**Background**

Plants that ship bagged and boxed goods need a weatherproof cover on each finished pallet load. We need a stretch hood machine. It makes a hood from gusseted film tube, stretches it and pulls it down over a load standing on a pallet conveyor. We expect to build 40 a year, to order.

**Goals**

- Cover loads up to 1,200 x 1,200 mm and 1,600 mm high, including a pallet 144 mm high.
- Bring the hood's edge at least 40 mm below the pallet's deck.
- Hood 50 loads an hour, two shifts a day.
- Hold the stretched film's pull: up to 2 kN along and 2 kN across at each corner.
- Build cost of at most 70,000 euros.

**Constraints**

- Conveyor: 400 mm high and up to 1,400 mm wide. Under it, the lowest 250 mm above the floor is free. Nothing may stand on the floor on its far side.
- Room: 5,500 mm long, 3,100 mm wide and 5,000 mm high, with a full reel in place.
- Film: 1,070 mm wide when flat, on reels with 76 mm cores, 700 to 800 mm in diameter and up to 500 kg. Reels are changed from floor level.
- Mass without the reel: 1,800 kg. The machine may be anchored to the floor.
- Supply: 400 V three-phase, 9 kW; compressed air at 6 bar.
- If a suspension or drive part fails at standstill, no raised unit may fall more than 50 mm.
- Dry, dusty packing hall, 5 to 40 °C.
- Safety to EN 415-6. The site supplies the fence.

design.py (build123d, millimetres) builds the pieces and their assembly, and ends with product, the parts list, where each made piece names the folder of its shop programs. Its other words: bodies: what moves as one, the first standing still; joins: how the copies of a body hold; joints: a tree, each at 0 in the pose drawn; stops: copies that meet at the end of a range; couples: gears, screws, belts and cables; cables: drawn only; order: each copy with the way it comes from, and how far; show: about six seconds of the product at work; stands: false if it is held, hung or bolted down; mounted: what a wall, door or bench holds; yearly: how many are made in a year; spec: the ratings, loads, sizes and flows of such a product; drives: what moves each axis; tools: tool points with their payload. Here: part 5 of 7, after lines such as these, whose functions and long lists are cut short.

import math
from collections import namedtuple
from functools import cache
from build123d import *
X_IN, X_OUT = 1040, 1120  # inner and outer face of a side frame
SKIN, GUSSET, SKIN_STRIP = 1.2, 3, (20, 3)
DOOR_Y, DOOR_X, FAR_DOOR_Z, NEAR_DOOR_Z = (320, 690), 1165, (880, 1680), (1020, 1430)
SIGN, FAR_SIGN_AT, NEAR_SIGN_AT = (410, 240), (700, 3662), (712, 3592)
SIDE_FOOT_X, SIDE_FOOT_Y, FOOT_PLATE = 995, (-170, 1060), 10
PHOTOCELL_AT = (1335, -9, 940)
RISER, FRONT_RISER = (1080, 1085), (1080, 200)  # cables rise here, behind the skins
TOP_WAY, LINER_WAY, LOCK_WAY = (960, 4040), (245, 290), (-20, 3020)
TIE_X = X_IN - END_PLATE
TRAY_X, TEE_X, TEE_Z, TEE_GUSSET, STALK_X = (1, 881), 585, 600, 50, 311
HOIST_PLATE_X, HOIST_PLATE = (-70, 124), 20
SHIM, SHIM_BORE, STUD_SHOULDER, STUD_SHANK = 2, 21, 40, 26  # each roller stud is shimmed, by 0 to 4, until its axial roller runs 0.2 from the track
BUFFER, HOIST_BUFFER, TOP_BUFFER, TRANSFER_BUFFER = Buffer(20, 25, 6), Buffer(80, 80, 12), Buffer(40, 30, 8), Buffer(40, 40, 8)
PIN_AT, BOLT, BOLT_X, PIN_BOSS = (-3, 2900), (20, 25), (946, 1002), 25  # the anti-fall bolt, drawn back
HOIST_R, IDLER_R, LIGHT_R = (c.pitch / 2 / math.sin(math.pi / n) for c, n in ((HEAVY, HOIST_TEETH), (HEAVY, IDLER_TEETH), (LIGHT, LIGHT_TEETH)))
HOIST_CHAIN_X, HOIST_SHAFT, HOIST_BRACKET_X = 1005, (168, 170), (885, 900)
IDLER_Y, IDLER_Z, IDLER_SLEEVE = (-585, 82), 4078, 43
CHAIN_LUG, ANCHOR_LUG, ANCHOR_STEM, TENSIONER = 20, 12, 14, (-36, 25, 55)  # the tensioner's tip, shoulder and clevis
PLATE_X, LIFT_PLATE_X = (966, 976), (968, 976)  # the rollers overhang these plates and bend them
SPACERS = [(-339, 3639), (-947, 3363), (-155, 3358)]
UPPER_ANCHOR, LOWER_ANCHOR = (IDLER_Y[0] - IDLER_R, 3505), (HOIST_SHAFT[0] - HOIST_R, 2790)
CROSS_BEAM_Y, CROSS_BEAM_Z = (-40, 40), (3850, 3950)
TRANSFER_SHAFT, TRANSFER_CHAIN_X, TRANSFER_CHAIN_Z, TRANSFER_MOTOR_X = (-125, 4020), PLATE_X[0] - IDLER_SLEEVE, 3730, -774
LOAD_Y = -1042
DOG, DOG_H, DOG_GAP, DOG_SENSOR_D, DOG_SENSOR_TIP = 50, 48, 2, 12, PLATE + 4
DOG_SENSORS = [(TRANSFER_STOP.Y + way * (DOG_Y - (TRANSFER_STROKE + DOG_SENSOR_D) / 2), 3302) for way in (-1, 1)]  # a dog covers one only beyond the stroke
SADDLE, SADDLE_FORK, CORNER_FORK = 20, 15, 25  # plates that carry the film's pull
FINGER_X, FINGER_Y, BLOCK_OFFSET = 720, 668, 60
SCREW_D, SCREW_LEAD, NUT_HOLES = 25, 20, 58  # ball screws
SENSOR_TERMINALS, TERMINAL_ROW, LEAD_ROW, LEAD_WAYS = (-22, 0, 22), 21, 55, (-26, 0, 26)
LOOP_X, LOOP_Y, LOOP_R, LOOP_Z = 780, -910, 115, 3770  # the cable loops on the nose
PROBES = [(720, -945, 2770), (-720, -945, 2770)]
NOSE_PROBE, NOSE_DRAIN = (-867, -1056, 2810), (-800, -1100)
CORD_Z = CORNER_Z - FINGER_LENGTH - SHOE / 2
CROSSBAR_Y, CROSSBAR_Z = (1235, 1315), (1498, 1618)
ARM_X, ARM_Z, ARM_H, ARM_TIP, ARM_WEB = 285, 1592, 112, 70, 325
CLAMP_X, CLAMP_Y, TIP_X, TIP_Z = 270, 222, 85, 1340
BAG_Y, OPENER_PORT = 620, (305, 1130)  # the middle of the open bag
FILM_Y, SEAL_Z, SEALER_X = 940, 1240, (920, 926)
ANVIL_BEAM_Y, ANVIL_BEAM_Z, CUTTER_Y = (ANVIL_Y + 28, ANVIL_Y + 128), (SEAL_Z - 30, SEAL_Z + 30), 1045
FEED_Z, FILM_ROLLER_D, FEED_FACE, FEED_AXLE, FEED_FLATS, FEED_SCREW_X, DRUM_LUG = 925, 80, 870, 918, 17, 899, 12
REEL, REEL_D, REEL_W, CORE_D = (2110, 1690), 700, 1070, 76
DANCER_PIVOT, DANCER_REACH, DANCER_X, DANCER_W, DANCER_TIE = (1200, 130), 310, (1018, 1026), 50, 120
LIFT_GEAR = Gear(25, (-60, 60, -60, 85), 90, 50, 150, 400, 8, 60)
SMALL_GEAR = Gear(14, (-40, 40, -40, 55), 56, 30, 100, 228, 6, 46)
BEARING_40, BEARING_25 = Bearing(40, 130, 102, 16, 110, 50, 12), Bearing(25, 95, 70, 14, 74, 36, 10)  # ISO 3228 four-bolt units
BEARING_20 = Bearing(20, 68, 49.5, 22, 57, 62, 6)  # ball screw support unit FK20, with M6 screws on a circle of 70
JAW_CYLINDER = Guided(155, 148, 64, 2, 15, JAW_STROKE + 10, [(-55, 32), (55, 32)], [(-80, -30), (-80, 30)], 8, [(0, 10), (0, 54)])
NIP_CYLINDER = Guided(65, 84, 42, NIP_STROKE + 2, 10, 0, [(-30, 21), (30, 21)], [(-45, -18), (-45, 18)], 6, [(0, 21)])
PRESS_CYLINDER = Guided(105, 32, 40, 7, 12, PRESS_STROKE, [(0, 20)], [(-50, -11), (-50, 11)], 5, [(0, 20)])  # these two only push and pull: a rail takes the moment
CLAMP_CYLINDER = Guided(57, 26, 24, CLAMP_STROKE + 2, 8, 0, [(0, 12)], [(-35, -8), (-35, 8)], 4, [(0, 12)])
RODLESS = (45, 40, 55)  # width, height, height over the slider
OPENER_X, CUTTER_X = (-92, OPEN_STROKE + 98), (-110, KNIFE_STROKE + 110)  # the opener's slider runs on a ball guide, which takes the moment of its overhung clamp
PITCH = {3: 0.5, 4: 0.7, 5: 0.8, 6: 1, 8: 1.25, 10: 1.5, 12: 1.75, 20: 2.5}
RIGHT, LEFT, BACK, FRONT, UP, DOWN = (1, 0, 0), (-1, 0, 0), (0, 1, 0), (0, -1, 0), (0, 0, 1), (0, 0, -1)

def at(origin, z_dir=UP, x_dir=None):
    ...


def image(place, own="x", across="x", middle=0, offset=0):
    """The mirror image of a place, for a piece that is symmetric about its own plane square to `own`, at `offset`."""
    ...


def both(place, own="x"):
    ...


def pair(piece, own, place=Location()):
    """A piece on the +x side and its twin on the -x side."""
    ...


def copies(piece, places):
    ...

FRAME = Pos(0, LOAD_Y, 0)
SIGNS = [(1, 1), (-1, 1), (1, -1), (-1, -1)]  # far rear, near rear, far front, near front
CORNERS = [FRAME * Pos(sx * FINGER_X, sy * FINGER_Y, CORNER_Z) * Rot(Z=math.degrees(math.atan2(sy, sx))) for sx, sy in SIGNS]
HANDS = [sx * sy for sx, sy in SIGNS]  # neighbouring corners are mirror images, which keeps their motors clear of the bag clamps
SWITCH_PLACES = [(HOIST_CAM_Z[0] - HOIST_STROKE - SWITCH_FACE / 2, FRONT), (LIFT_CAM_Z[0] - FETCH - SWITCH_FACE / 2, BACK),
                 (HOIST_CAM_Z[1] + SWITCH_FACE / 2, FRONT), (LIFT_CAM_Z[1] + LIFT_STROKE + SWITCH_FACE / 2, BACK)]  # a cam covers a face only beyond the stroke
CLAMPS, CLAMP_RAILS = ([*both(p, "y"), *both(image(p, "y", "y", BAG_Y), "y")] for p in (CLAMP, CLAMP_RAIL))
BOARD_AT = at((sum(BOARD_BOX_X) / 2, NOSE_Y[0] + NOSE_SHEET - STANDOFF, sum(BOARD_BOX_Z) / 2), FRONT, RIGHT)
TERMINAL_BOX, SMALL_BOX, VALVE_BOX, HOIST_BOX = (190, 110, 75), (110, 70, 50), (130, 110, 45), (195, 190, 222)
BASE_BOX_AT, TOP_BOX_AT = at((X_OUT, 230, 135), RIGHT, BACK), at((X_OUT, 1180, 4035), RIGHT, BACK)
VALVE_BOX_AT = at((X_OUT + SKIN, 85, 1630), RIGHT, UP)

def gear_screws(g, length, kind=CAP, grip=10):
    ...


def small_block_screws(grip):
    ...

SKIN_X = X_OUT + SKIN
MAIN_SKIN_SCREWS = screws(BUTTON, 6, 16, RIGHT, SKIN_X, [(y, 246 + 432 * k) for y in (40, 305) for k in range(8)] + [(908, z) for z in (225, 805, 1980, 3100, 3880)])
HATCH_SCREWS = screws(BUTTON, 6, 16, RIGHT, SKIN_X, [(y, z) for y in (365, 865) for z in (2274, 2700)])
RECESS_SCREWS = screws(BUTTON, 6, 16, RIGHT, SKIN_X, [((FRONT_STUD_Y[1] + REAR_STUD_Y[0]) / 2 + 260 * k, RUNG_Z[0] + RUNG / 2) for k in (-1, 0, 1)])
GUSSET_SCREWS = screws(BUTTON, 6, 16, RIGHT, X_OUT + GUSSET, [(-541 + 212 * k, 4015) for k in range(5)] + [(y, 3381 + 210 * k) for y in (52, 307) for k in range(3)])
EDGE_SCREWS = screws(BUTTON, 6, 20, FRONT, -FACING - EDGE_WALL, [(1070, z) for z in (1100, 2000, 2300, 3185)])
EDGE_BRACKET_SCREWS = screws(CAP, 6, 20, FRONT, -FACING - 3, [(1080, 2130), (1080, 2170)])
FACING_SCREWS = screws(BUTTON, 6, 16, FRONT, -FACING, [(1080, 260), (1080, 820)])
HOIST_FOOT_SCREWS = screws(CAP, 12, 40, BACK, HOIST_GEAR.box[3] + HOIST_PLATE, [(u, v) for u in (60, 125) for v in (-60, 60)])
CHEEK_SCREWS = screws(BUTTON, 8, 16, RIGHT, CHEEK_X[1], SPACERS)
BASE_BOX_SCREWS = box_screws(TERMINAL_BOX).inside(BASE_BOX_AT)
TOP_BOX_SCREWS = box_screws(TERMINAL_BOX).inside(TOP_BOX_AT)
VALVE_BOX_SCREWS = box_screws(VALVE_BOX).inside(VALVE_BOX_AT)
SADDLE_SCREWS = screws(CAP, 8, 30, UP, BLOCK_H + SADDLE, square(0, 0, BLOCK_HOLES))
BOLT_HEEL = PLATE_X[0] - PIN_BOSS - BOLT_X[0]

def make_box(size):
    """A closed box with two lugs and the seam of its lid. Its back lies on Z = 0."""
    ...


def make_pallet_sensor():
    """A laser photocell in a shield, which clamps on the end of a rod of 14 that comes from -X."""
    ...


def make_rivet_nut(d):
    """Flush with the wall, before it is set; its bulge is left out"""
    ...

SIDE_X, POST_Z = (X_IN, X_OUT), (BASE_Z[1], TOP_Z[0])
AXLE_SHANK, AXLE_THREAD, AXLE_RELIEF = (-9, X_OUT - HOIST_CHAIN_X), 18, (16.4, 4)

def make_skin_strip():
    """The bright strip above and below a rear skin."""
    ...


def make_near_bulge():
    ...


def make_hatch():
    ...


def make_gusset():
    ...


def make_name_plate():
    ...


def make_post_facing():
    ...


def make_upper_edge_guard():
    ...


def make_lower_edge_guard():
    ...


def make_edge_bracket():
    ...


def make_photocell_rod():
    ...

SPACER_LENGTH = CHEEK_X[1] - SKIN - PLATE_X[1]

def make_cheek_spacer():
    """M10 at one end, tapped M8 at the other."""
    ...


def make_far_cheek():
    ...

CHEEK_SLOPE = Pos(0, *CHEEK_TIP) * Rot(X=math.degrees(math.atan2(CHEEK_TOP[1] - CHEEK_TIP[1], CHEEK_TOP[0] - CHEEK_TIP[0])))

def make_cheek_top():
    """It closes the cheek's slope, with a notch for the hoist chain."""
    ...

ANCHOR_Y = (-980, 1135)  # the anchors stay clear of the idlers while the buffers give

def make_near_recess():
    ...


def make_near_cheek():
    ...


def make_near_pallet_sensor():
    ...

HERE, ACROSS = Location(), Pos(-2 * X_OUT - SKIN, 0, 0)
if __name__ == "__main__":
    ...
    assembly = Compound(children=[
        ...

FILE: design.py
        image(HERE, "z", offset=sum(NEAR_DOOR_Z) / 2) * make_near_bulge(),  # Near bulge
        HERE * make_near_recess(),  # Near recess
        *MAIN_SKIN_SCREWS.both().copies(),  # Skin screw
        *pair(make_hatch(), "x"),  # Hatch
        *HATCH_SCREWS.both().copies(),  # Skin screw
        *pair(make_gusset(), "x"),  # Gusset
        *GUSSET_SCREWS.both().copies(),  # Gusset screw
        *copies(make_name_plate(), [Pos(SKIN_X, *FAR_SIGN_AT), Pos(-SKIN_X - SKIN, *NEAR_SIGN_AT)]),  # Name plate
        *pair(make_post_facing(), "y"),  # Post facing
        *pair(make_photocell_rod(), "y"),  # Photocell rod
        *FACING_SCREWS.both().copies(),  # Facing screw
        *pair(make_upper_edge_guard(), "x"),  # Upper edge guard
        *pair(make_lower_edge_guard(), "x"),  # Lower edge guard
        *EDGE_SCREWS.both().copies(),  # Edge guard screw
        *pair(make_edge_bracket(), "z"),  # Edge bracket
        *EDGE_BRACKET_SCREWS.both().copies(),  # Edge bracket screw
        Pos(*PHOTOCELL_AT) * make_pallet_sensor(),  # Pallet sensor
        Pos(-PHOTOCELL_AT[0], *PHOTOCELL_AT[1:]) * make_near_pallet_sensor(),  # Near pallet sensor
        *copies(make_box(TERMINAL_BOX), [BASE_BOX_AT, TOP_BOX_AT]),  # Terminal box
        *BASE_BOX_SCREWS.copies(),  # Box screw
        *TOP_BOX_SCREWS.copies(),  # Box screw
        VALVE_BOX_AT * make_box(VALVE_BOX),  # Valve terminal
        *VALVE_BOX_SCREWS.copies(),  # Box screw
        *copies(make_cheek_spacer(), [p for y, z in SPACERS for p in both(at((PLATE_X[1], y, z), RIGHT))]),  # Cheek spacer
        HERE * make_far_cheek(),  # Far cheek
        HERE * make_near_cheek(),  # Near cheek

        *pair(make_cheek_top(), "z", CHEEK_SLOPE),  # Cheek top
        *CHEEK_SCREWS.both().copies(),  # Cheek screw
        *copies(make_rivet_nut(6), RECESS_SCREWS.both().under(SKIN)),  # Rivet nut
        *RECESS_SCREWS.both().copies(),  # Skin screw
        *[strip for z in (POST_Z[0] + 1 + SKIN_STRIP[0] / 2, POST_Z[1] - 1 - SKIN_STRIP[0] / 2) for strip in pair(make_skin_strip(), "x", Pos(0, 0, z))],  # Skin strip
    ])


# ================================================================ product
def of(name, first=1, last=None, step=1):
    """The copies first to last of a piece."""
    return [f"{name}-{k}" for k in range(first, (last or first) + 1, step)]


def made(folder, material, finish, **more):
    return {"folder": folder, "material": material, "finish": finish, **more}


def bought(name, material=None, finish=None, grams=None, **more):
    return {k: v for k, v in {"bought": name, "material": material, "finish": finish, "grams": grams, **more}.items() if v}


def plated(name):
    return bought(name, finish=BRIGHT)


def thread(d, start, end, male=False, pitch=None):
    return {"male": male, "d": d, "pitch": pitch or PITCH[d], "from": list(start), "to": list(end)}


def taps(s, grip, past=6):
    """The tapped holes of a bought unit, for screws that pass through `grip` of other metal first."""
    return [thread(s.d, (p * Pos(0, 0, -grip)).position, (p * Pos(0, 0, -s.length - past)).position) for p in s.places]


def collar_tap(b):
    return [thread(6, (b.bore / 2 + 11, 0, b.height - 5), (b.bore / 2, 0, b.height - 5))]


def yoke_taps(c, d):
    return [thread(d, (c.gap + c.yoke, y, z), (c.gap, y, z)) for y, z in c.taps]


def axle_taps(half):
    return [thread(10, (0, 0, way * half), (0, 0, way * (half - 25))) for way in (-1, 1)]


def buffer(b):
    return bought(f"rubber buffer {b.d} x {b.height} on an M{b.thread} stud", "rubber NR", "black rubber", threads=[thread(b.thread, (0, 0, 0), (0, 0, -10), True)])


def nth(name, k, count):
    """The k-th set of `count` copies of a piece."""
    return of(name, count * (k - 1) + 1, count * k)


def each(k, *names):
    """The k-th copy of each of these pieces."""
    return [f"{name}-{k}" for name in names]


def put(names, way=None, travel=None, **more):
    return {"put": names, **({"from": list(way), "travel": travel} if way else {}), **more}


def singly(names, way, travel):
    return [put([name], way, travel) for name in names]


def roller_steps(roller, k, shim, way):
    """The shims go on the stud, and the stud through its plate from that side."""
    group = f"shimmed roller {shim}"
    return [{"group": group, "steps": [put(each(k, f"{roller} stud", roller)), put([f"Roller shim-{shim}"], [-c for c in way], 30)]}, put([f"@{group}"], way, 40)]


def joined(kind, name, *others):
    return [[name, other, kind] for other in others]


def along(place, axis="z"):
    return list(getattr(Plane(place), axis + "_dir"))


def hinge(name, on, place, **more):
    return {"name": name, "type": "hinge", "on": on, "moves": name, "at": list(place.position), "axis": along(place), **more}


def slide(name, on, moves, place, axis, span):
    return {"name": name, "type": "slide", "on": on, "moves": moves, "at": list(place.position), "axis": list(axis), "range": list(span)}


def drive(joint, by, rated, peak, speed, **more):
    return {"joint": joint, "by": by, "rated": rated, "peak": peak, "speed": speed, **more}


def screw_couple(follows, driver, ratio, *between):
    return {"follows": follows, "drive": driver, "ratio": ratio, "between": list(between), "unit": True}


def cable(d, finish, *runs):
    """runs: (body, corner, corner, ...). A corner is rounded to 3.5 diameters, or to the radius that follows its x, y, z."""
    corners = [(run[0], Vector(*p[:3]), p[3] if len(p) > 3 else 3.5 * d) for run in runs for p in run[1:]]
    legs = [b[1] - a[1] for a, b in zip(corners, corners[1:])]
    points = [(*corners[0][:2], legs[0])]
    for k, ((body, p, r), u, v) in enumerate(zip(corners[1:], legs, legs[1:])):
        room = min((p - points[-1][1]).length, v.length / (1 if k == len(legs) - 2 else 2))
        reach = min(r * math.tan(math.radians(u.get_angle(v)) / 2), room)
        points += [(body, p - u.normalized() * reach, u), (body, p + v.normalized() * reach, v)]
    points.append((*corners[-1][:2], legs[-1]))
    apart = [b for a, b in zip([None, *points], points) if not a or (b[1] - a[1]).length > 1]
    return {"d": d, "finish": finish, "through": [[body, list(p), list(way.normalized())] for body, p, way in apart]}


def sided(sx, *points):
    """Points of the far side, on the side sx."""
    return [(sx * x, *rest) for x, *rest in points]


def placed(place, *points):
    return [tuple((place * Pos(*p)).position) for p in points]


STEEL, ALU, CAST, IRON, SPRING = "steel C45", "aluminium 6063-T6", "aluminium A380", "cast iron", "spring steel"
S235, GALVANISED = "mild steel S235", "galvanised steel DX51D"
BLUE, GREY, SILVER, DARK, BRIGHT, BLACK = "#47458f paint", "#d9dbdd paint", "#cdd0d4 paint", "#3a3b40 paint", "zinc steel", "blackened steel"
GEAR_TAPS = taps(gear_screws(LIFT_GEAR, 20), 10)
JAW_YOKE_TAPS, PRESS_YOKE_TAPS, CLAMP_YOKE_TAPS = yoke_taps(JAW_CYLINDER, 8), yoke_taps(PRESS_CYLINDER, 6), yoke_taps(CLAMP_CYLINDER, 5)
SLIDER_TAPS = [thread(6, (0, y, RODLESS[2]), (0, y, RODLESS[2] - 12)) for y in (-20, 20)]
STUD_THREAD, ANCHOR_THREAD = [thread(20, (0, 0, -6), (0, 0, -STUD_SHANK), True)], [thread(12, (0, 0, 0), (0, 0, -ANCHOR_STEM), True)]
TENSIONER_THREAD = [thread(12, (0, 0, TENSIONER[1]), (0, 0, TENSIONER[0]), True)]
RIVET_THREAD = {d: [thread(d, (0, 0, -5), (0, 0, -d - 8))] for d in (6, 8)}
FOOT_THREAD = [thread(20, (0, 0, 0), (0, 0, FOOT_PLATE))]
DRUM_TAPS = [thread(8, (FEED_FLATS / 2, 0, z), (-FEED_FLATS / 2, 0, z)) for z in (-FEED_SCREW_X, FEED_SCREW_X)]
BLOCK_TAPS, SMALL_BLOCK_TAPS = taps(SADDLE_SCREWS, SADDLE, 3), taps(small_block_screws(0), 0, 2)
LOCK_PIN_THREAD = [thread(10, (0, 0, BOLT_HEEL), (0, 0, BOLT_HEEL - 14), True)]
PIVOT_THREAD = [thread(10, (0, 0, DANCER_X[1] - TIE_X), (0, 0, DANCER_X[1] - TIE_X - 10), True)]
SENSOR_THREAD, SENSOR_NUT_THREAD = [thread(12, (0, 0, 0), (0, 0, -DOG_SENSOR_TIP), True, 1)], [thread(12, (0, 0, 0), (0, 0, 4), pitch=1)]
IDLER_AXLE_THREAD = [thread(20, (0, 0, AXLE_SHANK[0] - AXLE_RELIEF[1]), (0, 0, AXLE_SHANK[0] - AXLE_THREAD), True)]
SPACER_THREADS = [thread(10, (0, 0, -3), (0, 0, -10), True), thread(8, (0, 0, SPACER_LENGTH), (0, 0, SPACER_LENGTH - 18))]
SIDES, ENDS, QUARTERS = ("far", "near"), ("front", "rear"), ("far rear", "near rear", "far front", "near front")
CLAMP_CARRIERS = ("far opener", "near opener", "far arm", "near arm")
WHEEL_DRIVES = [["Right wheel motor-1", "Wheel output-1"], ["Left wheel motor-1", "Wheel output-3"], ["Left wheel motor-2", "Wheel output-4"], ["Right wheel motor-2", "Wheel output-2"]]
CORNER_PLATES = ["Corner plate-1", "Left corner plate-1", "Left corner plate-2", "Corner plate-2"]
SAFETY_CHUCK, SAFETY_HANDWHEEL = "self-closing safety chuck for a square journal of 30, bore 25", "spoked safety handwheel 160 with crank handle and free-running hub, bore 25"
TURNS = 360 / SCREW_LEAD  # degrees of a ball screw to a millimetre of its nuts
BAG_LENGTH, BAG_GRIP, BAG_TAKEN, HANDOVER = 1840, 435, (375, 395), 1665  # a recipe for film 1070 wide: travel of lift, arms, beams and corners, and lift


def fingers(x, y):
    return {"stretch x": x, **{f"{s} stretch y": y for s in SIDES}}


def presses(travel):
    return {f"{q} press": travel for q in QUARTERS}


def wheels(angle):
    return {f"{q} wheel": angle for q in QUARTERS}


def openers(travel):
    return {f"{s} opener": travel for s in SIDES}


def clamps(travel):
    return {f"clamp {k}": travel for k in (1, 2, 3, 4)}


def locks(travel):
    return {f"{s} lock": travel for s in SIDES}


def unwound(length):
    """The handwheels stand still on their hubs."""
    turn = math.degrees(length / (REEL_D / 2))
    return {"reel": turn, "far handwheel": -turn, "near handwheel": turn, "feed drum": math.degrees(length / (FILM_ROLLER_D / 2))}


CHAIN, CORD, LEAD, HOT_LEAD, EARTH, HOSE = "blackened steel", "black rubber", "black rubber", "black silicone", "#9bb52f plastic", "#2f6fb5 plastic"


def hoist_chain(sx):
    """12B-1: from the carriage's upper anchor over both idlers, down round the drive sprocket and up to the lower anchor."""
    x, top, bottom = sx * HOIST_CHAIN_X, IDLER_Z + IDLER_R, HOIST_SHAFT[1] - HOIST_R
    return cable(13, CHAIN, ("carriage", (x, UPPER_ANCHOR[0], UPPER_ANCHOR[1] + TENSIONER[2])),
                 ("stand", (x, UPPER_ANCHOR[0], top, IDLER_R), (x, IDLER_Y[1] + IDLER_R, top, IDLER_R), (x, HOIST_SHAFT[0] + HOIST_R, bottom, HOIST_R), (x, LOWER_ANCHOR[0], bottom, HOIST_R)),
                 ("carriage", (x, LOWER_ANCHOR[0], LOWER_ANCHOR[1] - TENSIONER[2])))


def transfer_chain(sx):
    """08B-1: stretched along the frame, with a loop that rises between two idlers to the drive sprocket."""
    x, (y, z), low = sx * TRANSFER_CHAIN_X, TRANSFER_SHAFT, TRANSFER_CHAIN_Z
    loop = [(x, y - LIGHT_R - 15, low), (x, y - LIGHT_R, z + LIGHT_R), (x, y + LIGHT_R, z + LIGHT_R), (x, y + LIGHT_R + 15, low)]
    return cable(10, CHAIN, ("frame", (x, LOAD_Y + ANCHOR_Y[0] + 46, low)), ("carriage", *[(*p, LIGHT_R) for p in loop]), ("frame", (x, LOAD_Y + ANCHOR_Y[1] - ANCHOR_LUG / 2 - TENSIONER[2], low)))


def fender_cords():
    """An elastic cord from finger to finger on each side of the opening keeps loose film off the beams."""
    x, y = FINGER_X + 9, FINGER_Y + 40
    return [*[cable(6, CORD, (f"{s} front corner", (sx * x, LOAD_Y - FINGER_Y + 50, CORD_Z)), (f"{s} rear corner", (sx * x, LOAD_Y + FINGER_Y - 50, CORD_Z))) for s, sx in zip(SIDES, (1, -1))],
            *[cable(6, CORD, (f"near {e} corner", (18 - FINGER_X, LOAD_Y + sy * y, CORD_Z)), (f"far {e} corner", (FINGER_X - 18, LOAD_Y + sy * y, CORD_Z))) for e, sy in zip(ENDS, (-1, 1))]]


def from_base(y, z, *points):
    """Out of the base's terminal box and through the base beam."""
    return "stand", (X_OUT, y, z), *points


def from_valves(z, y, *points):
    """Out of the valve terminal and down inside the column."""
    return "stand", (SKIN_X, 130, z), (1080, 130, z), (1080, y, z - 60), *points


def side_cables(s, sx):
    """What is alike on both sides of the frame and the film lift."""
    beam, arm, under = f"{s} beam", f"{s} arm", CROSSBAR_Z[0] - SMALL_BOX[2]
    y, back = LOAD_Y + LOOP_Y - 90, LOAD_Y + LOOP_Y + 90
    high = CROSS_BEAM_Z[1]  # the frame's lead passes the hoist chain above the carriage's plate, since it has no room between them
    feed = ([(1004, 790, 3750), (1004, 790, high), (976, 630, high)] if sx > 0 else
            [(1004, 825, 3750), (1004, 825, 3895), (860, 825, 3895), (860, 54, 3885), (-820, 54, 3885), (-820, 310, high), (-976, 310, high)])
    return [
        cable(22, LEAD, ("carriage", *feed, *sided(sx, (976, 150, high), (992, 75, high), (992, -284, 3866, 110), (976, -700, 3866, 300))),
              ("frame", *sided(sx, (928, -1750, 3640), (936, -2075, 3640), (936, -2140, 3738), (600, -2140, 3738), (40, -2120, 3680), (40, -2120, 3415)))),
        cable(18, LEAD, ("frame", *sided(sx, (85, -2105, 3415), (85, -2085, 3600), (170, -2065, 3800), (235, -2055, 3800)))),
        cable(44, LEAD, ("frame", *sided(sx, (245, y, 3800), (500, y, 3800))), (beam, *sided(sx, (LOOP_X + 90, y, 3800, 90), (LOOP_X + 90, back, 3800, 90), (640, back, 3800)))),  # cable chain
        cable(12, LEAD, (beam, *sided(sx, (640, -1880, 3800), (615, -1885, 3750), (615, -1885, 3570), (615, -2244, 3570), (615, -2244, 3640), (690, -2244, 3640), (690, -2244, 3597)))),
        cable(8, HOSE, ("lift", (650, 1283 + 12 * sx, under), (650, 1283 + 12 * sx, 1395), (sx * 540, 1283 + 12 * sx, 1395), (sx * 540, 1135, 1395)),
              (arm, *sided(sx, (*OPENER_PORT, 1440), (*OPENER_PORT, ARM_Z), (305, CLAMP_Y + OPENER_X[1], ARM_Z)))),
        cable(6, HOSE, ("lift", (635, 1283 + 24 * sx, under), (635, 1283 + 24 * sx, 1382), (sx * 540, 1283 + 24 * sx, 1382), (sx * 540, 1125, 1382)),
              (arm, *sided(sx, (250, 1125, 1440), (250, 1110, 1586), (250, 1045, 1586)))),
        cable(6, HOSE, (arm, *sided(sx, (250, 1045, 1598), (250, 1090, 1598), (250, 1090, 1690), (310, 1040, 1690), (310, 700, 1660))),
              (f"{s} opener", *sided(sx, (300, 150, 1700, 60), (250, 150, 1700), (250, 150, ARM_Z), (250, 195, ARM_Z)))),
    ]


def corner_cables(q, corner, sx, sy):
    """The wheel motor's lead and the press cylinder's hose hang from the beam in a loop."""
    beam = q.split()[0] + " beam"
    start = sided(sx, (640, -1845, 3800), (620, -1845, 3720), (800, -1845, 3600), (800, -1780, 3560))
    drop = [sided(sx, (800, y, 3560), (845, y, 3570), (845, y, 3080, 90)) for y in (LOAD_Y + sy * 380, LOAD_Y + sy * 360)]
    lead = [(40, -135, 33), (185, -10, 30), (205, 90, 26), (165, 165, -60), (135, 178, -128), (135, 133, -128)]
    hose = [(75, -135, -40), (48, -100, -20), (48, -62, -20), (70, -62, -20)]
    lead, hose = (placed(corner, *[(x, sx * sy * y, z) for x, y, z in run]) for run in (lead, hose))
    return [cable(10, LEAD, (beam, *start, *drop[0]), (f"{q} carrier", *lead)), cable(6, HOSE, (beam, *start, *drop[1]), (f"{q} corner", *hose))]


def to_board(x, way, side=-1):
    """From a terminal of the sensor board back through the nose."""
    return placed(FRAME * BOARD_AT, (x, side * (TERMINAL_ROW + 4), 6), (way, side * LEAD_ROW, 22), (way, side * LEAD_ROW, -50))


# The cabinet, with its main isolator, stop button, breakers and braking resistor, stands by itself and is left out; its cables end at the sockets of the base's terminal box.
# Rails: 400 V three-phase, 32 A, from the isolator to the drivers; 48 V, 40 A, from the seal transformer; 24 V DC, 10 A, from the supply unit; air at 6 bar.
# Each driver has its breaker in the cabinet. A motor's lead is a hybrid cable: four power cores with earth, and screened pairs for brake and for encoder with thermistor.
# Stand, carriage, frame and film lift each have their own earth stud and lead, so that no roller or chain has to carry a fault current.
# The stop button, the fence's gate, an overtravel switch, a skew between the two height sensors, or a carriage that they see run ahead of the hoist's encoder opens
# the safety relay, which takes the drivers' torque off, drops the brakes, cuts the heater and vents the air. Air holds the anti-fall bolts back only on a commanded descent.
#   hoist motor, brake, encoder: inverter 13 A, brake relay          4 x 2.5 mm2 and an encoder lead, by the hoist terminal box
#   two lift motors, encoders: inverter 4 A, brake relays            4 x 1.5 + 4 pairs, by the riser and the top terminal box
#   transfer motor, brake, encoder: inverter 4 A, brake relay        4 x 1.5 + 2 pairs, by the carriage's loop (76 cores) and terminal box
#   two X and two Y servo motors: servo drivers 4 A, brake outputs   4 x 1 + 2 pairs, by two leads of 32 cores to the frame's terminal box, and the cable chains
#   four wheel motors: inverters 2 A                                 4 x 0.75 + 1 pair, by the cable chains and the corners' loops
#   spread motor, brake, encoder: inverter 2 A                       4 x 0.75 + 2 pairs, by the lift's loop and junction box
#   reel motor with encoder, braked feed drum: inverters 3 A, 1 A    4 x 1 + 1 pair, along the base; the dancer's sensor trims the reel's speed, and slows the lift near the core
#   heater band: resistance controller 40 A, cut-out contactor       a lead of 6 mm2 to each end
#   valves of jaw, knife, nip, bolts, presses, openers, clamps: 24 V outputs, 0.1 A each
#   overtravel switches of hoist and lift, transfer sensors: safety inputs, in series; the screw axes have absolute encoders and end on their rail stops
# The first four are roller chains and the next four elastic cords, listed here because they bend as the machine moves
CABLES = [
    *[chain(sx) for chain in (hoist_chain, transfer_chain) for sx in (1, -1)],
    *fender_cords(),
    cable(14, LEAD, from_base(258, 108, (950, 258, 108), (850, 290, 62), (-382, 290, 62), (-382, 290, 300), (-382, 187, 300))),
    cable(14, LEAD, ("stand", (-284.5, 150, 400), (-200, 150, 400), (-123, 150, 420))),
    cable(8, LEAD, ("stand", (-284.5, 110, 400), (-190, 110, 400), (-190, 149, 760), (-73, 149, 760))),
    cable(5, LEAD, from_base(274, 108, (960, 274, 108), (850, 274, 60), (STALK_X, 274, 60), (STALK_X, 12, 60), (STALK_X, 12, 800), (STALK_X, 1, 800))),
    cable(5, LEAD, from_base(284, 108, (960, 284, 108), (850, 304, 60), (-860, 304, 60), (-860, 304, 260), (-950, -20, 260), (-1110, -20, 260), (-1110, -9, 928), (-1315, -9, 928))),
    cable(5, LEAD, ("stand", (1145, 45, 1565), (1145, 45, 900), (1250, 6, 925), (1315, -9, 928))),
    cable(12, LEAD, from_base(296, 108, (960, 296, 108), (850, 318, 60), (-860, 318, 60), (-935, 330, 75), (-935, 860, 30), (-935, 1400, 30), (-1115, 1400, 30), (-1115, 1455, 120),
                              (-1115, 1455, 1250), (-1115, 2250, 1250), (-1200, 2160, 1540), (-1152, 2160, 1540))),
    cable(8, LEAD, from_base(310, 108, (975, 310, 108), (975, 880, 108), (975, 880, 230), (975, 1050, 230), (910, 1050, 330), (910, 1030, 860), (910, 980, 870), (910, 980, FEED_Z - 10))),
    cable(5, LEAD, from_base(320, 104, (990, 320, 104), (990, 870, 104), (990, 870, 240), (1005, 1160, 240)), ("dancer", (1005, 1280, 175), (1005, 1405, 175), (1005, 1405, 148))),
    cable(5, LEAD, from_base(266, 126, (955, 266, 126), (850, 332, 60), (-860, 332, 60), (-965, 350, 110), (-965, 870, 300), (-1010, 927, 760), (-1010, 927, SWITCH_PLACES[0][0] - 30))),
    *[cable(5, LEAD, ("stand", (-1010, 927, low + 30), (-1010, 927, high - 30))) for (low, _), (high, _) in zip(SWITCH_PLACES, SWITCH_PLACES[1:])],
    cable(8, HOT_LEAD, from_base(258, 145, (960, 258, 145), (960, 870, 145), (960, 870, 240), (948, 1075, 330), (948, 1075, 1080), (890, 1075, 1100), (890, 996, 1150), (890, 996, SEAL_Z - 12), (725, 996, SEAL_Z - 12))),
    cable(8, HOT_LEAD, from_base(270, 145, (948, 270, 145), (948, 860, 145), (948, 860, 250), (948, 1095, 355), (948, 1095, 1080), (880, 1095, 1110), (860, 1095, 1200), (-800, 1095, 1200),
                                 (-800, 996, 1195), (-800, 996, SEAL_Z - 12), (-725, 996, SEAL_Z - 12))),
    cable(6, LEAD, from_base(165, 140, (1080, 165, 140), (1080, 190, 180), (1080, 190, 1530), (1080, 130, 1585), (SKIN_X + 3, 130, 1585))),
    cable(10, HOSE, from_base(195, 140, (1080, 195, 140), (1080, 210, 180), (1080, 210, 1540), (1080, 130, 1605), (SKIN_X, 130, 1605))),
    cable(8, HOSE, from_valves(1630, 235, (1080, 235, 282), (985, 235, 282), (985, 340, 282), (945, 340, 420), (945, 680, 590), (900, 680, 640), (900, 660, SEAL_Z), (300, 660, SEAL_Z), (300, 690, SEAL_Z))),
    cable(8, HOSE, ("stand", (260, 690, SEAL_Z), (260, 660, SEAL_Z), (-300, 660, SEAL_Z), (-300, 690, SEAL_Z))),
    cable(6, HOSE, from_valves(1640, 226, (1080, 226, 305), (1060, 236, 296), (992, 236, 296), (992, 346, 296), (956, 346, 420), (956, 740, 590), (908, 740, 610), (908, 830, 660), (908, 830, 883))),
    cable(6, HOSE, ("stand", (890, 835, 883), (890, 835, 850), (-890, 835, 850), (-890, 835, 883))),
    cable(8, HOSE, from_valves(1650, 246, (1080, 246, 303), (975, 246, 303), (975, 355, 303), (935, 365, 400), (935, 1050, 600), (935, 1050, 1095), (800, 1050, 1110), (800, CUTTER_Y, 1178), (760, CUTTER_Y, 1178))),
    cable(8, HOSE, from_valves(1670, 257, (1080, 257, 286), (1005, 257, 286), (1020, 345, 330), (1020, 345, 2520, 141), (1010, 627, 2520, 141), (1010, 627, 2107, 88), (1006, 803, 2107, 88)), ("carriage", (1006, 803, 3450))),
    cable(34, LEAD, from_base(298, 146, (950, 298, 146, 80), (975, 370, 400), (1015, 370, 600), (1015, 370, 2520, 115), (1010, 600, 2520, 115), (1010, 600, 2080, 115), (1006, 830, 2080, 115)), ("carriage", (1006, 830, 3450))),
    cable(18, LEAD, from_base(225, 150, (1080, 225, 150), (1080, 300, 178), (1080, 700, 178), (1080, 900, 120), (*RISER, 120), (*RISER, 3986), (1080, 1142, 3986), (X_OUT, 1142, 3986))),
    cable(12, LEAD, ("stand", (X_OUT, 1142, 4056), (1085, 1142, 4056), (1085, 960, 4052), (920, 960, 4052), (920, 960, 4180), (718, 960, 4180), (718, 960, 4112))),
    cable(12, LEAD, ("stand", (718, 1020, 4112), (718, 1020, 4170), (718, 1295, 4118), (-882, 1295, 4118), (-882, 1020, 4170), (-882, 1020, 4112))),
    cable(5, LEAD, ("stand", (X_OUT, 1212, 4060), (1100, 1212, 4060), (1100, 948, 4034), (1015, 948, 4034), (1015, 785, 4034))),
    cable(5, LEAD, ("stand", (X_OUT, 1212, 4052), (1092, 1212, 4052), (1092, 972, 4026), (1010, 972, 4030), (1010, 972, 3942), (1010, 1295, 3942), (-1010, 1295, 3942), (-1010, 765, 3942), (-1010, 765, 3995))),
    cable(18, LEAD, ("stand", (X_OUT, 1212, 3986), (1080, 1212, 3986), (1080, 1100, 4010), (1070, 1072, 3900), (1012, 985, 3700), (1012, 985, 2700)),
          ("lift", (1012, 985, 1380, 60), (1012, 1105, 1380, 60), (1012, 1105, 1570), (942, 1105, 1570), (942, 1150, 1480), (940, 1305, 1440), (880, 1305, 1395), (715, 1300, 1395), (715, 1300, 1448))),
    cable(10, LEAD, ("lift", (695, 1262, 1448), (695, 1262, 1335), (740, 1234, 1335), (797, 1234, 1335))),
    cable(12, LEAD, ("carriage", (1004, 855, 3750), (1004, 855, 3925), (835, 855, 3925), (835, 50, 3925), (-600, 50, 3925), (-600, 50, 4020), (-600, -75, 4200), (-658, -75, 4200))),
    *[cable(5, LEAD, ("carriage", (1014, y, z), (1032, y, z), (1032, y, 3326 + up), (986, -90, 3326 + up), (986, 300, 3326 + up), (986, 640, 3500 + up), (986, 670, 3500 + up))) for (y, z), up in zip(DOG_SENSORS, (0, 7))],
    cable(6, HOSE, ("carriage", (980, 670, 3545), (980, 250, 3545), (980, 250, 3330), (985, 125, 3120), (998, -20, 3080), (998, *LOCK_WAY), (915, *LOCK_WAY), (915, PIN_AT[0], 2925))),
    cable(6, HOSE, ("carriage", (900, -28, 2900), (900, -57, 2900), (870, -57, 2863.5), (-870, -57, 2863.5), (-900, -57, 2900), (-900, -28, 2900))),
    cable(12, LEAD, ("frame", (125, -2170, 3415), (125, -2170, 3620), (750, -2170, 3620), (790, -2170, 3580), (898, -2170, 3580), (898, -2170, 3634))),
    cable(12, LEAD, ("frame", (-125, -2130, 3415), (-125, -2130, 3625), (-780, -2060, 3625), (-912, -2060, 3590), (-912, -1900, 3503), (-912, -200, 3503), (-912, 40, 3503), (-905, 40, 3634))),
    cable(6, LEAD, ("frame", *to_board(0, 0, 1), (-700, -2250, 3340), (-300, -2250, 3340))),
    *[cable(5, LEAD, ("frame", *to_board(terminal, way), *placed(FRAME, (NOSE_DRAIN[0] + shift, NOSE_DRAIN[1], 3330), (NOSE_DRAIN[0] + shift, NOSE_DRAIN[1], 3278 + shift), (x, y - 11, 3278 + shift), (x, y - 11, z + 50))))
      for terminal, way, shift, (x, y, z) in zip(SENSOR_TERMINALS, LEAD_WAYS, (-6, 0, 6), (NOSE_PROBE, *PROBES))],
    cable(4, EARTH, from_base(321, 128, (1000, 321, 128), (1000, 380, 120), (1024, 380, 120))),
    cable(4, EARTH, ("carriage", (1015, 715, 3450), (1015, 715, 3385), (992, 715, 3385))),
    cable(4, EARTH, ("frame", (110, -2092, 3390), (110, -2068, 3390), (110, -2068, 3460), (100, -2051, 3460))),
    cable(4, EARTH, ("lift", (735, 1283, 1462), (800, 1283, 1462), (800, 1283, 1482))),
    *[c for s, sx in zip(SIDES, (1, -1)) for c in side_cables(s, sx)],
    *[c for q, corner, signs in zip(QUARTERS, CORNERS, SIGNS) for c in corner_cables(q, corner, *signs)],
]


def clamp_frame(k):
    return [*each(k, "Clamp base", "Fixed finger", "Clamp pad", "Clamp cylinder", "Clamp rail"), *nth("Clamp screw", k, 2), *nth("Small rail screw", k, 2), *nth("Clamp base screw", k, 2)]


def stretch_rail_screws(k):
    return of("Rail screw", 9 * k + 8, 9 * k + 16)


def press_rail_screws(k):
    return of("Small rail screw", 3 * k + 6, 3 * k + 8)


def beam_end(k):
    """What a stretch beam carries at the k-th corner."""
    return [*each(k, "Beam end", "Saddle", "Saddle fork", "X nut"), *each(k + 4, "Stretch rail seat", "Stretch rail"), *nth("Stretch block", k, 2), *nth("Rail stop", k + 6, 2),
            *stretch_rail_screws(k + 4), f"Screw bearing-{k + 1}", *nth("Screw bearing screw", k + 1, 4), *nth("Saddle screw", k, 8), *nth("Ball nut screw", k + 6, 2)]


def toward(place, *way):
    """A direction of a unit, in the machine's axes."""
    return [round(c, 6) for c in (Rot(*place.orientation) * Pos(*way)).position]


def rail_steps(k, rail, way):
    """The blocks are pushed along the rail for its last three screws."""
    blocks, fixings = nth("Stretch block", k, 2), stretch_rail_screws(k)
    return [put([f"Stretch rail-{k}", *blocks], way, 50), put(fixings[:6], way, 50), put(fixings[6:], way, 70, aside=dict.fromkeys(blocks, toward(rail, -300, 0, 0)))]


def clamp_steps(k):
    place, block_name = CLAMP_RAILS[k - 1], f"Clamp block-{k}"
    inward, ahead, behind = toward(place, 0, 0, 1), toward(place, 1, 0, 0), toward(place, -1, 0, 0)
    return [
        {"group": f"clamp {k}", "steps": [
            {"group": f"clamp base {k}", "steps": [put([f"Clamp base-{k}"]), put([f"Fixed finger-{k}"], ahead, 10), put([f"Clamp pad-{k}"], behind, 10)]},
            put([f"@clamp base {k}"]), put(each(k, "Clamp rail", "Clamp block"), inward, 40),
            *[put([screw], inward, 40, aside={block_name: toward(place, shift, 0, 0)}) for screw, shift in zip(nth("Small rail screw", k, 2), (8, -24))],
            put(each(k, "Clamp cylinder", "Clamp yoke"), inward, 40), put(nth("Clamp screw", k, 2), inward, 40),
            {"group": f"clamp finger {k}", "steps": [put([f"Moving finger-{k}"]), put([f"Finger lug-{k}"], inward, 10), put([f"Clamp pad-{k + 4}"], ahead, 10)]},
            put([f"@clamp finger {k}"], inward, 220), put(nth("Finger lug screw", k, 4), inward, 20), put([f"Finger screw-{k}"], ahead, 30),
        ]},
        put([f"@clamp {k}"], inward, 20), put(nth("Clamp base screw", k, 2), inward, 50),
    ]


def corner_steps(k):
    q, corner, (motor, output) = QUARTERS[k - 1], CORNERS[k - 1], WHEEL_DRIVES[k - 1]
    outward, inward, left, right = toward(corner, 1, 0, 0), toward(corner, -1, 0, 0), toward(corner, 0, 1, 0), toward(corner, 0, -1, 0)
    motor_side, guard_side = (left, right) if HANDS[k - 1] > 0 else (right, left)
    fixings = press_rail_screws(k)
    return [
        {"group": f"{q} corner", "steps": [
            put([CORNER_PLATES[k - 1]]), put([f"Corner fork-{k}"], UP, 10), put([f"Finger-{k}"], DOWN, 10), put([f"Finger back-{k}"], inward, 20), put([f"Finger shoe-{k}"], DOWN, 10),
        ]},
        put([f"@{q} corner"], DOWN, 10), put(nth("Corner screw", k, 8), DOWN, 40),
        {"group": f"{q} nip idler", "steps": [put([f"Nip axle-{k}"]), put([f"Nip idler-{k}"], left, 80)]},
        put([f"@{q} nip idler"], inward, 80), put([f"Nip screw-{k}"], left, 90), put([f"Nip nut-{k}"], right, 30),
        put(each(k, "Press rail", "Press block"), DOWN, 10), put(fixings[:2], DOWN, 40, aside={f"Press block-{k}": toward(corner, 84, 0, 0)}), put(fixings[2:], DOWN, 40),
        put(each(k, "Press cylinder", "Press yoke"), DOWN, 10), put(nth("Press screw", k, 2), DOWN, 60),
        {"group": f"{q} carrier", "steps": [
            put([f"Carrier head-{k}"]), put([f"Carrier bridge-{k}"], inward, 10), put([f"Motor ear-{k}"], motor_side, 30), put([f"Guard ear-{k}"], guard_side, 60),
        ]},
        put([f"@{q} carrier"], outward, 20), put(nth("Bridge screw", k, 4), DOWN, 30), put([f"Carrier screw-{k}"], outward, 30),
        put([motor, output], motor_side, 60), put(nth("Wheel motor screw", k, 4), guard_side, 30),
        {"group": f"{q} wheel", "steps": [put([f"Wheel hub-{k}"]), put([f"Tyre-{k}"], motor_side, 60)]},
        put([f"@{q} wheel"], DOWN, 130), put([f"Wheel shaft-{k}"], motor_side, 160), put([f"Small pin-{k}"], outward, 80),
    ]


product = {
    "name": "Stretch hood machine",
    "yearly": 40,
    "pieces": {
        "Rear tie": made("rear_tie", S235, SILVER),
        "Tie plate": made("tie_plate", S235, SILVER),
        "Sealer cheek": made("sealer_cheek", S235, SILVER),
        "Jaw beam": made("jaw_beam", S235, SILVER),
        "Anvil beam": made("anvil_beam", S235, SILVER),
        "Jaw seat": made("jaw_seat", S235, SILVER),
        "Knife seat": made("knife_seat", S235, SILVER),
        "Drum lug": made("drum_lug", S235, SILVER),
        "Table arm": made("table_arm", S235, SILVER),
        "Table bar": made("table_bar", S235, SILVER),
        "Table sheet": made("table_sheet", S235, DARK),
        "Rivet nut": bought("rivet nut M6, small head", STEEL, BRIGHT, threads=RIVET_THREAD[6]),
        "Bag tray": made("bag_tray", S235, BRIGHT),
        "Tray screw": plated("ISO7380 M6x16"),
        "Heater bar": made("heater_bar", ALU, "aluminium"),
        "Heater bar screw": plated("ISO4762 M8x16"),
        "Heater band": bought("impulse heating band 5 x 0.2, 48 V 1500 W, in PTFE tape on a silicone and glass underlay, with sprung terminals", "stainless steel 304", "#a8763c plastic"),
        "Heater band screw": plated("ISO4762 M5x35"),
        "Knife cylinder": bought("rodless air cylinder 25 x 1300 with reed switches", ALU, BRIGHT, 4200),
        "Knife slider": bought("rodless air cylinder 25 x 1300 with reed switches", ALU, BRIGHT, threads=SLIDER_TAPS),
        "Knife cylinder screw": plated("ISO4762 M6x50"),
        "Blade": made("blade", "tool steel O1", "steel"),
        "Blade screw": plated("ISO4762 M6x12"),
        "Seal jaw": made("seal_jaw", ALU, "aluminium"),
        "Jaw cylinder": bought("guided air cylinder 50 x 100 with reed switches", ALU, BRIGHT),
        "Jaw yoke": bought("guided air cylinder 50 x 100 with reed switches", STEEL, BRIGHT, threads=JAW_YOKE_TAPS),
        "Seal jaw screw": plated("ISO4762 M8x35"),
        "Seal strip": bought("silicone strip 16 x 6", "silicone", "#b5452f rubber"),
        "Jaw cylinder screw": plated("ISO4762 M8x75"),
        "Gusset plough": made("gusset_plough", "acetal (POM)", "white plastic"),
        "Plough screw": plated("ISO4762 M6x25"),
        "Lower film guide": made("lower_film_guide", GALVANISED, BRIGHT),
        "Upper film guide": made("upper_film_guide", GALVANISED, BRIGHT),
        "Film guide screw": plated("ISO4762 M5x16"),
        "Film guide nut": bought("ISO4032 M5"),
        "Feed motor axle": bought("drum motor 80 x 1740, 400 V 0.12 kW, 0.5 m/s, with brake", STEEL, BRIGHT, 6000, threads=DRUM_TAPS),
        "Feed motor drum": bought("drum motor 80 x 1740, 400 V 0.12 kW, 0.5 m/s, with brake", ALU, BRIGHT),
        "Nip roller axle": bought("nip roller 80 x 1740 with a soft rubber cover", STEEL, BRIGHT),
        "Nip roller": bought("nip roller 80 x 1740 with a soft rubber cover", "rubber NBR", "grey rubber"),
        "Nip cylinder": bought("guided air cylinder 25 x 25 with reed switches", ALU, BRIGHT),
        "Nip yoke": bought("guided air cylinder 25 x 25 with reed switches", STEEL, BRIGHT, threads=yoke_taps(NIP_CYLINDER, 8)),
        "Nip cylinder screw": plated("ISO4762 M6x50"),
        "Feed roller screw": plated("ISO4762 M8x25"),
        "Front tie": made("front_tie", S235, SILVER),
        "Hoist motor plate": made("hoist_motor_plate", S235, SILVER),
        "Hoist bearing plate": made("hoist_bearing_plate", S235, SILVER),
        "Box shelf": made("box_shelf", S235, SILVER),
        "Buffer post": made("buffer_post", S235, SILVER),
        "Buffer cap": made("buffer_cap", S235, SILVER),
        "Hoist buffer": buffer(HOIST_BUFFER),
        "Tee post": made("tee_post", S235, SILVER),
        "Tee gusset": made("tee_gusset", S235, SILVER),
        "Tee bar": made("tee_bar", S235, SILVER),
        "Sensor stalk": made("sensor_stalk", S235, SILVER),
        "Hoist motor": bought("helical bevel geared motor 400 V 3 kW, 25:1, with brake, encoder, thermal protector and shrink disc clamp", CAST, BRIGHT, 55000, threads=taps(HOIST_FOOT_SCREWS, HOIST_PLATE)),
        "Hoist output": bought("helical bevel geared motor 400 V 3 kW, 25:1, with brake, encoder, thermal protector and shrink disc clamp", STEEL, BRIGHT),
        "Hoist motor screw": plated("ISO4762 M12x40"),
        "Hoist shaft": made("hoist_shaft", "hardened shaft steel", "steel"),
        "Hoist bearing": bought("flange bearing unit 40 with set screw", IRON, BRIGHT),
        "Hoist bearing ring": bought("flange bearing unit 40 with set screw", STEEL, BRIGHT, threads=collar_tap(BEARING_40)),
        "Hoist bearing screw": plated("ISO4762 M12x30"),
        "Set screw": plated("ISO4026 M6x10"),
        "Hoist sprocket": bought("sprocket 12B-1, 17 teeth, bore 40", STEEL, BRIGHT),
        "Hoist pin": bought("spring pin ISO 8752 12 x 56", SPRING, BLACK),
        "Hoist terminal box": bought("terminal box with lockable isolator, 400 V 32 A", ALU, BRIGHT, 4000),
        "Short box screw": plated("ISO4762 M6x10"),
        "Photocell": bought("photocell 24 V 1 W in a rod clamp", ALU, BRIGHT),
        "Far base channel": made("far_base_channel", S235, BLUE),
        "Base channel": made("base_channel", S235, BLUE),
        "Base web": made("base_web", S235, BLUE),
        "Base cap": made("base_cap", S235, BLUE),
        "Leg plate": made("leg_plate", S235, BLUE),
        "Leg lug": made("leg_lug", S235, BLUE),
        "Foot bracket": made("foot_bracket", S235, BLUE),
        "Foot rib": made("foot_rib", S235, BLUE),
        "Dancer bracket": made("dancer_bracket", S235, BLUE),
        "Axle boss": made("axle_boss", S235, BLUE),

        "Front post": made("front_post", S235, BLUE),
        "Rear post": made("rear_post", S235, BLUE),
        "Front stud": made("front_stud", S235, BLUE),
        "Rear stud": made("rear_stud", S235, BLUE),
        "Middle rung": made("middle_rung", S235, BLUE),
        "Upper rung": made("upper_rung", S235, BLUE),
        "Far top beam": made("far_top_beam", S235, BLUE),
        "Near front post": made("near_front_post", S235, BLUE),
        "Near rear post": made("near_rear_post", S235, BLUE),
        "Near front stud": made("near_front_stud", S235, BLUE),
        "Near rear stud": made("near_rear_stud", S235, BLUE),
        "Near middle rung": made("near_middle_rung", S235, BLUE),
        "Near upper rung": made("near_upper_rung", S235, BLUE),
        "Near top beam": made("near_top_beam", S235, BLUE),
        "Rung": made("rung", S235, BLUE),
        "Top cap": made("top_cap", S235, BLUE),
        "Hoist guide": made("hoist_guide", "structural steel S355", "steel"),
        "Lift guide": made("lift_guide", "structural steel S355", "steel"),
        "Stop plate": made("stop_plate", S235, SILVER),
        "Safety rack": made("safety_rack", "structural steel S355", "steel"),
        "Idler plate": made("idler_plate", S235, BLUE),
        "Reel arm": made("reel_arm", S235, BLUE),
        "Reel arm cap": made("reel_arm_cap", S235, BLUE),
        "Reel tie": made("reel_tie", S235, BLUE),
        "Reel post": made("reel_post", S235, BLUE),
        "Reel brace": made("reel_brace", S235, BLUE),
        "Reel stub": made("reel_stub", S235, SILVER),
        "Reel shelf": made("reel_shelf", S235, SILVER),
        "Spindle housing": made("spindle_housing", S235, BLUE),
        "Housing cap": made("housing_cap", S235, BLUE),
        "Torque plate": made("torque_plate", S235, SILVER),
        "Earth stud": bought("earthing weld stud M6 with nut", STEEL, BRIGHT),
        "Low tie screw": plated("ISO4762 M12x16"),
        "Foot stem": bought("ROD M20x130"),
        "Jack nut": bought("ISO4035 M20"),
        "Foot nut": bought("ISO4035 M20"),
        "Floor plate": made("floor_plate", S235, BRIGHT, threads=FOOT_THREAD),
        "Leg stem": bought("ROD M20x160"),
        "Foot pad": made("foot_pad", S235, BRIGHT, threads=FOOT_THREAD),
        "Buffer": buffer(BUFFER),
        "Cable grommet": bought("rubber grommet 50", "rubber EPDM", "black rubber"),
        "Cable entry": bought("rubber cable entry grommet 85 x 76", "rubber EPDM", "black rubber"),
        "Column liner": made("column_liner", GALVANISED, BRIGHT),
        "Liner screw": plated("ISO7380 M6x16"),
        "Cam strip": made("cam_strip", "aluminium 5052-H32", "aluminium"),
        "Cam strip screw": plated("ISO7380 M6x20"),
        "Switch bar": made("switch_bar", ALU, "aluminium"),
        "Switch bar screw": plated("ISO7380 M6x25"),
        "Limit switch": bought("inductive safety switch 40 x 40, range 15 mm, 24 V 1 W", "PBT-GF30", "#d9b629 plastic"),
        "Limit switch screw": plated("ISO4762 M5x40"),
        "Crossbar": made("crossbar", S235, DARK),
        "Lift plate": made("lift_plate", S235, DARK),
        "Rail seat": made("rail_seat", S235, SILVER),
        "Rail stop": made("rail_stop", S235, SILVER),
        "Lift cam": made("lift_cam", S235, DARK),
        "Spread motor post": made("spread_motor_post", S235, DARK),
        "Spread bearing post": made("spread_bearing_post", S235, DARK),
        "Roller stud": bought("combined roller bearing 63.5 on an M20 stud, with eccentric-set axial roller", STEEL, BRIGHT, threads=STUD_THREAD),
        "Roller": bought("combined roller bearing 63.5 on an M20 stud, with eccentric-set axial roller", STEEL, BRIGHT),
        "Roller nut": bought("ISO4035 M20"),
        "Junction box": bought("junction box with valve manifold 24 V 6 W", ALU, BRIGHT, 600),
        "Box screw": plated("ISO4762 M6x16"),
        "Chain clamp": made("chain_clamp", S235, BRIGHT),
        "Chain comb": made("chain_comb", "structural steel S355", BRIGHT),
        "Chain clamp screw": plated("ISO4762 M6x25"),
        "Rail": bought("roller rail guide 35, 640 long", STEEL, BRIGHT),
        "Rail block": bought("roller rail guide 35, 640 long", STEEL, BRIGHT, threads=BLOCK_TAPS),
        "Rail screw": plated("ISO4762 M8x30"),
        "Arm root": made("arm_root", S235, DARK),
        "Arm fork": made("arm_fork", S235, DARK),
        "Opening arm": made("opening_arm", S235, DARK),
        "Arm flag": made("arm_flag", S235, SILVER),
        "Clamp seat": made("clamp_seat", S235, DARK),
        "Arm screw": plated("ISO4762 M8x20"),
        "Hose grommet": bought("rubber grommet 16", "rubber EPDM", "black rubber"),
        "Spread screw": bought("ball screw 25 x 20, right and left hand, 1596 long", STEEL, BRIGHT),
        "Spread nut": bought("ball screw 25 x 20, right and left hand, 1596 long", STEEL, BRIGHT),
        "Screw bearing": bought("ball screw support unit FK20 with lock nut", STEEL, BRIGHT),
        "Screw bearing ring": bought("ball screw support unit FK20 with lock nut", STEEL, BRIGHT, threads=collar_tap(BEARING_20)),
        "Spread motor": bought("worm geared motor 400 V 0.18 kW, 5:1, with brake, absolute encoder and shrink disc clamp", CAST, BRIGHT, 5500, threads=taps(gear_screws(SMALL_GEAR, 20), 10)),
        "Spread output": bought("worm geared motor 400 V 0.18 kW, 5:1, with brake, absolute encoder and shrink disc clamp", STEEL, BRIGHT),
        "Spread motor screw": plated("ISO4762 M6x20"),
        "Screw bearing screw": plated("ISO4762 M6x30"),
        "Ball nut screw": plated("ISO4762 M6x22"),
        "Opener cylinder": bought("rodless air cylinder 25 x 640 with recirculating ball guide and reed switches", ALU, BRIGHT, 4000),
        "Opener slider": bought("rodless air cylinder 25 x 640 with recirculating ball guide and reed switches", ALU, BRIGHT, threads=SLIDER_TAPS),
        "Opener screw": plated("ISO4762 M6x50"),
        "Opener nut": bought("ISO4032 M6"),
        "Clamp base": made("clamp_base", S235, BRIGHT),
        "Fixed finger": made("fixed_finger", S235, BRIGHT),
        "Clamp pad": made("clamp_pad", "rubber NBR", "black rubber"),
        "Clamp cylinder": bought("compact air cylinder 12 x 20 with floating coupling and reed switches", ALU, BRIGHT),
        "Clamp yoke": bought("compact air cylinder 12 x 20 with floating coupling and reed switches", STEEL, BRIGHT, threads=CLAMP_YOKE_TAPS),
        "Moving finger": made("moving_finger", S235, BRIGHT),
        "Finger screw": plated("ISO7380 M5x14"),
        "Clamp screw": plated("ISO4762 M4x30"),
        "Clamp rail": bought("ball rail guide 20, 100 long", STEEL, BRIGHT),
        "Clamp block": bought("ball rail guide 20, 100 long", STEEL, BRIGHT, threads=SMALL_BLOCK_TAPS),
        "Small rail screw": plated("ISO4762 M5x16"),
        "Finger lug": made("finger_lug", S235, BRIGHT),
        "Finger lug screw": plated("ISO4762 M5x12"),
        "Clamp base screw": plated("ISO4762 M6x16"),
        "Light idler sleeve": bought("idler sprocket 08B-1, 20 teeth, on a ball bearing", STEEL, BRIGHT),
        "Light idler": bought("idler sprocket 08B-1, 20 teeth, on a ball bearing", STEEL, BRIGHT),
        "Idler screw": plated("ISO4762 M12x75"),
        "Chain nut": bought("ISO4032 M12"),
        "Top rear tie": made("top_rear_tie", S235, BLUE),
        "Top rear plate": made("top_rear_plate", S235, BLUE),
        "Lift motor plate": made("lift_motor_plate", S235, BLUE),
        "Lift motor": bought("worm geared motor 400 V 0.37 kW, 15:1, with 5 N m brake, absolute encoder and shrink disc clamp", CAST, BRIGHT, 13000, threads=GEAR_TAPS),
        "Lift output": bought("worm geared motor 400 V 0.37 kW, 15:1, with 5 N m brake, absolute encoder and shrink disc clamp", STEEL, BRIGHT),
        "Gearbox screw": plated("ISO4762 M8x20"),
        "Lift shaft": made("lift_shaft", "hardened shaft steel", "steel"),
        "Light sprocket": bought("sprocket 08B-1, 20 teeth, bore 25", STEEL, BRIGHT),
        "Shaft pin": bought("spring pin ISO 8752 8 x 40", SPRING, BLACK),
        "Shaft bearing": bought("flange bearing unit 25 with set screw", IRON, BRIGHT),
        "Shaft bearing ring": bought("flange bearing unit 25 with set screw", STEEL, BRIGHT, threads=collar_tap(BEARING_25)),
        "Rear tie screw": plated("ISO4762 M10x16"),
        "Lift bearing screw": plated("ISO4762 M10x30"),
        "Bearing nut": bought("ISO4032 M10"),
        "Lift chain": bought("roller chain 08B-1, 492 links", STEEL, BRIGHT),
        "Carriage beam": made("carriage_beam", S235, SILVER),
        "Carriage plate": made("carriage_plate", S235, SILVER),
        "Carriage tie": made("carriage_tie", S235, SILVER),
        "Reflector lug": made("reflector_lug", S235, SILVER),
        "Reflector rod": made("reflector_rod", S235, SILVER),
        "Reflector": bought("prismatic reflector 90 x 60 on a rod clamp", ALU, BRIGHT, 120),
        "Transfer motor plate": made("transfer_motor_plate", S235, SILVER),
        "Chain lug": made("chain_lug", S235, SILVER),
        "Carriage rib": made("carriage_rib", S235, SILVER),
        "Pin boss": made("pin_boss", S235, SILVER),
        "Buffer pad": made("buffer_pad", S235, SILVER),
        "Top buffer": buffer(TOP_BUFFER),
        "Hoist cam": made("hoist_cam", S235, SILVER),
        "Cable saddle": made("cable_saddle", S235, SILVER),
        "Sensor target": made("sensor_target", S235, SILVER),
        "Transfer stop": made("transfer_stop", S235, SILVER),
        "Chain tensioner": bought("chain tensioning bolt M12", STEEL, BRIGHT, threads=TENSIONER_THREAD),
        "Carriage terminal box": bought("terminal box 300 x 200 with 76 terminals, 400 V 10 A", ALU, BRIGHT, 2600),
        "Transfer sensor": bought("inductive sensor M12 x 1, range 6 mm, 24 V 1 W", STEEL, BRIGHT, threads=SENSOR_THREAD),
        "Sensor nut": bought("sensor lock nut M12 x 1", STEEL, BRIGHT, threads=SENSOR_NUT_THREAD),
        "Lock cylinder": bought("spring-extended air cylinder 32 x 20 with quick exhaust and reed switches", ALU, BRIGHT),
        "Lock pin": bought("spring-extended air cylinder 32 x 20 with quick exhaust and reed switches", STEEL, BRIGHT, threads=LOCK_PIN_THREAD),
        "Lock bolt": made("lock_bolt", "alloy steel 42CrMo4", "steel"),
        "Lock screw": plated("ISO4762 M6x70"),
        "Transfer motor": bought("worm geared motor 400 V 0.55 kW, 12:1, with brake, absolute encoder and shrink disc clamp", CAST, BRIGHT, 14500, threads=GEAR_TAPS),
        "Transfer output": bought("worm geared motor 400 V 0.55 kW, 12:1, with brake, absolute encoder and shrink disc clamp", STEEL, BRIGHT),
        "Transfer shaft": made("transfer_shaft", "hardened shaft steel", "steel"),
        "Transfer bearing screw": plated("ISO4762 M10x35"),
        "Top tie": made("top_tie", S235, SILVER),
        "Top tie plate": made("top_tie_plate", S235, SILVER),
        "Top tie lip": made("top_tie_lip", S235, SILVER),
        "Top tie screw": plated("ISO4762 M12x16"),
        "Hoist idler sleeve": bought("idler sprocket 12B-1, 26 teeth, on a ball bearing of bore 30", STEEL, BRIGHT),
        "Hoist idler": bought("idler sprocket 12B-1, 26 teeth, on a ball bearing of bore 30", STEEL, BRIGHT),
        "Idler axle": made("idler_axle", STEEL, BRIGHT, threads=IDLER_AXLE_THREAD),
        "Idler washer": bought("ISO7089 M20"),
        "Idler nut": bought("ISO4035 M20"),
        "Height sensor": bought("laser distance sensor 24 V 2 W, 0.1 to 4 m", ALU, BRIGHT, 450),
        "Front member": made("front_member", S235, SILVER),
        "Frame web": made("frame_web", S235, SILVER),
        "Rear member": made("rear_member", S235, SILVER),
        "Frame track": made("frame_track", "structural steel S355", "steel"),
        "Track screw": plated("ISO10642 M6x20"),
        "Track nut": bought("ISO4032 M6"),
        "Track ramp": made("track_ramp", "structural steel S355", "steel"),
        "Stretch rail seat": made("stretch_rail_seat", S235, SILVER),
        "Stretch rail": bought("roller rail guide 35, 720 long, with two blocks", STEEL, BRIGHT),
        "Stretch block": bought("roller rail guide 35, 720 long, with two blocks", STEEL, BRIGHT, threads=BLOCK_TAPS),
        "Frame box": made("frame_box", S235, SILVER),
        "Near frame box": made("near_frame_box", S235, SILVER),
        "X motor post": made("x_motor_post", S235, SILVER),
        "X bearing post": made("x_bearing_post", S235, SILVER),
        "Frame cord post": made("frame_cord_post", S235, SILVER),
        "Probe rod": made("probe_rod", S235, SILVER),
        "Large rivet nut": bought("rivet nut M8, small head", STEEL, BRIGHT, threads=RIVET_THREAD[8]),
        "Stretch beam": made("stretch_beam", S235, SILVER),
        "Beam end": made("beam_end", S235, SILVER),
        "Saddle": made("saddle", S235, SILVER),
        "Saddle fork": made("saddle_fork", S235, SILVER),
        "Y motor plate": made("y_motor_plate", S235, SILVER),
        "Loop mast": made("loop_mast", S235, SILVER),
        "Beam cord post": made("beam_cord_post", S235, SILVER),
        "Cord stay": made("cord_stay", S235, SILVER),
        "Corner plate": made("corner_plate", S235, BRIGHT),
        "Left corner plate": made("left_corner_plate", S235, BRIGHT),
        "Corner fork": made("corner_fork", S235, BRIGHT),
        "Finger": made("finger", S235, BRIGHT),
        "Finger back": made("finger_back", S235, BRIGHT),
        "Finger shoe": made("finger_shoe", S235, BRIGHT),
        "Corner screw": plated("ISO10642 M8x30"),
        "Nip axle": made("nip_axle", STEEL, "steel"),
        "Nip idler": made("nip_idler", "acetal (POM)", "white plastic"),
        "Nip screw": plated("ISO7380 M8x80"),
        "Nip nut": bought("ISO4032 M8"),
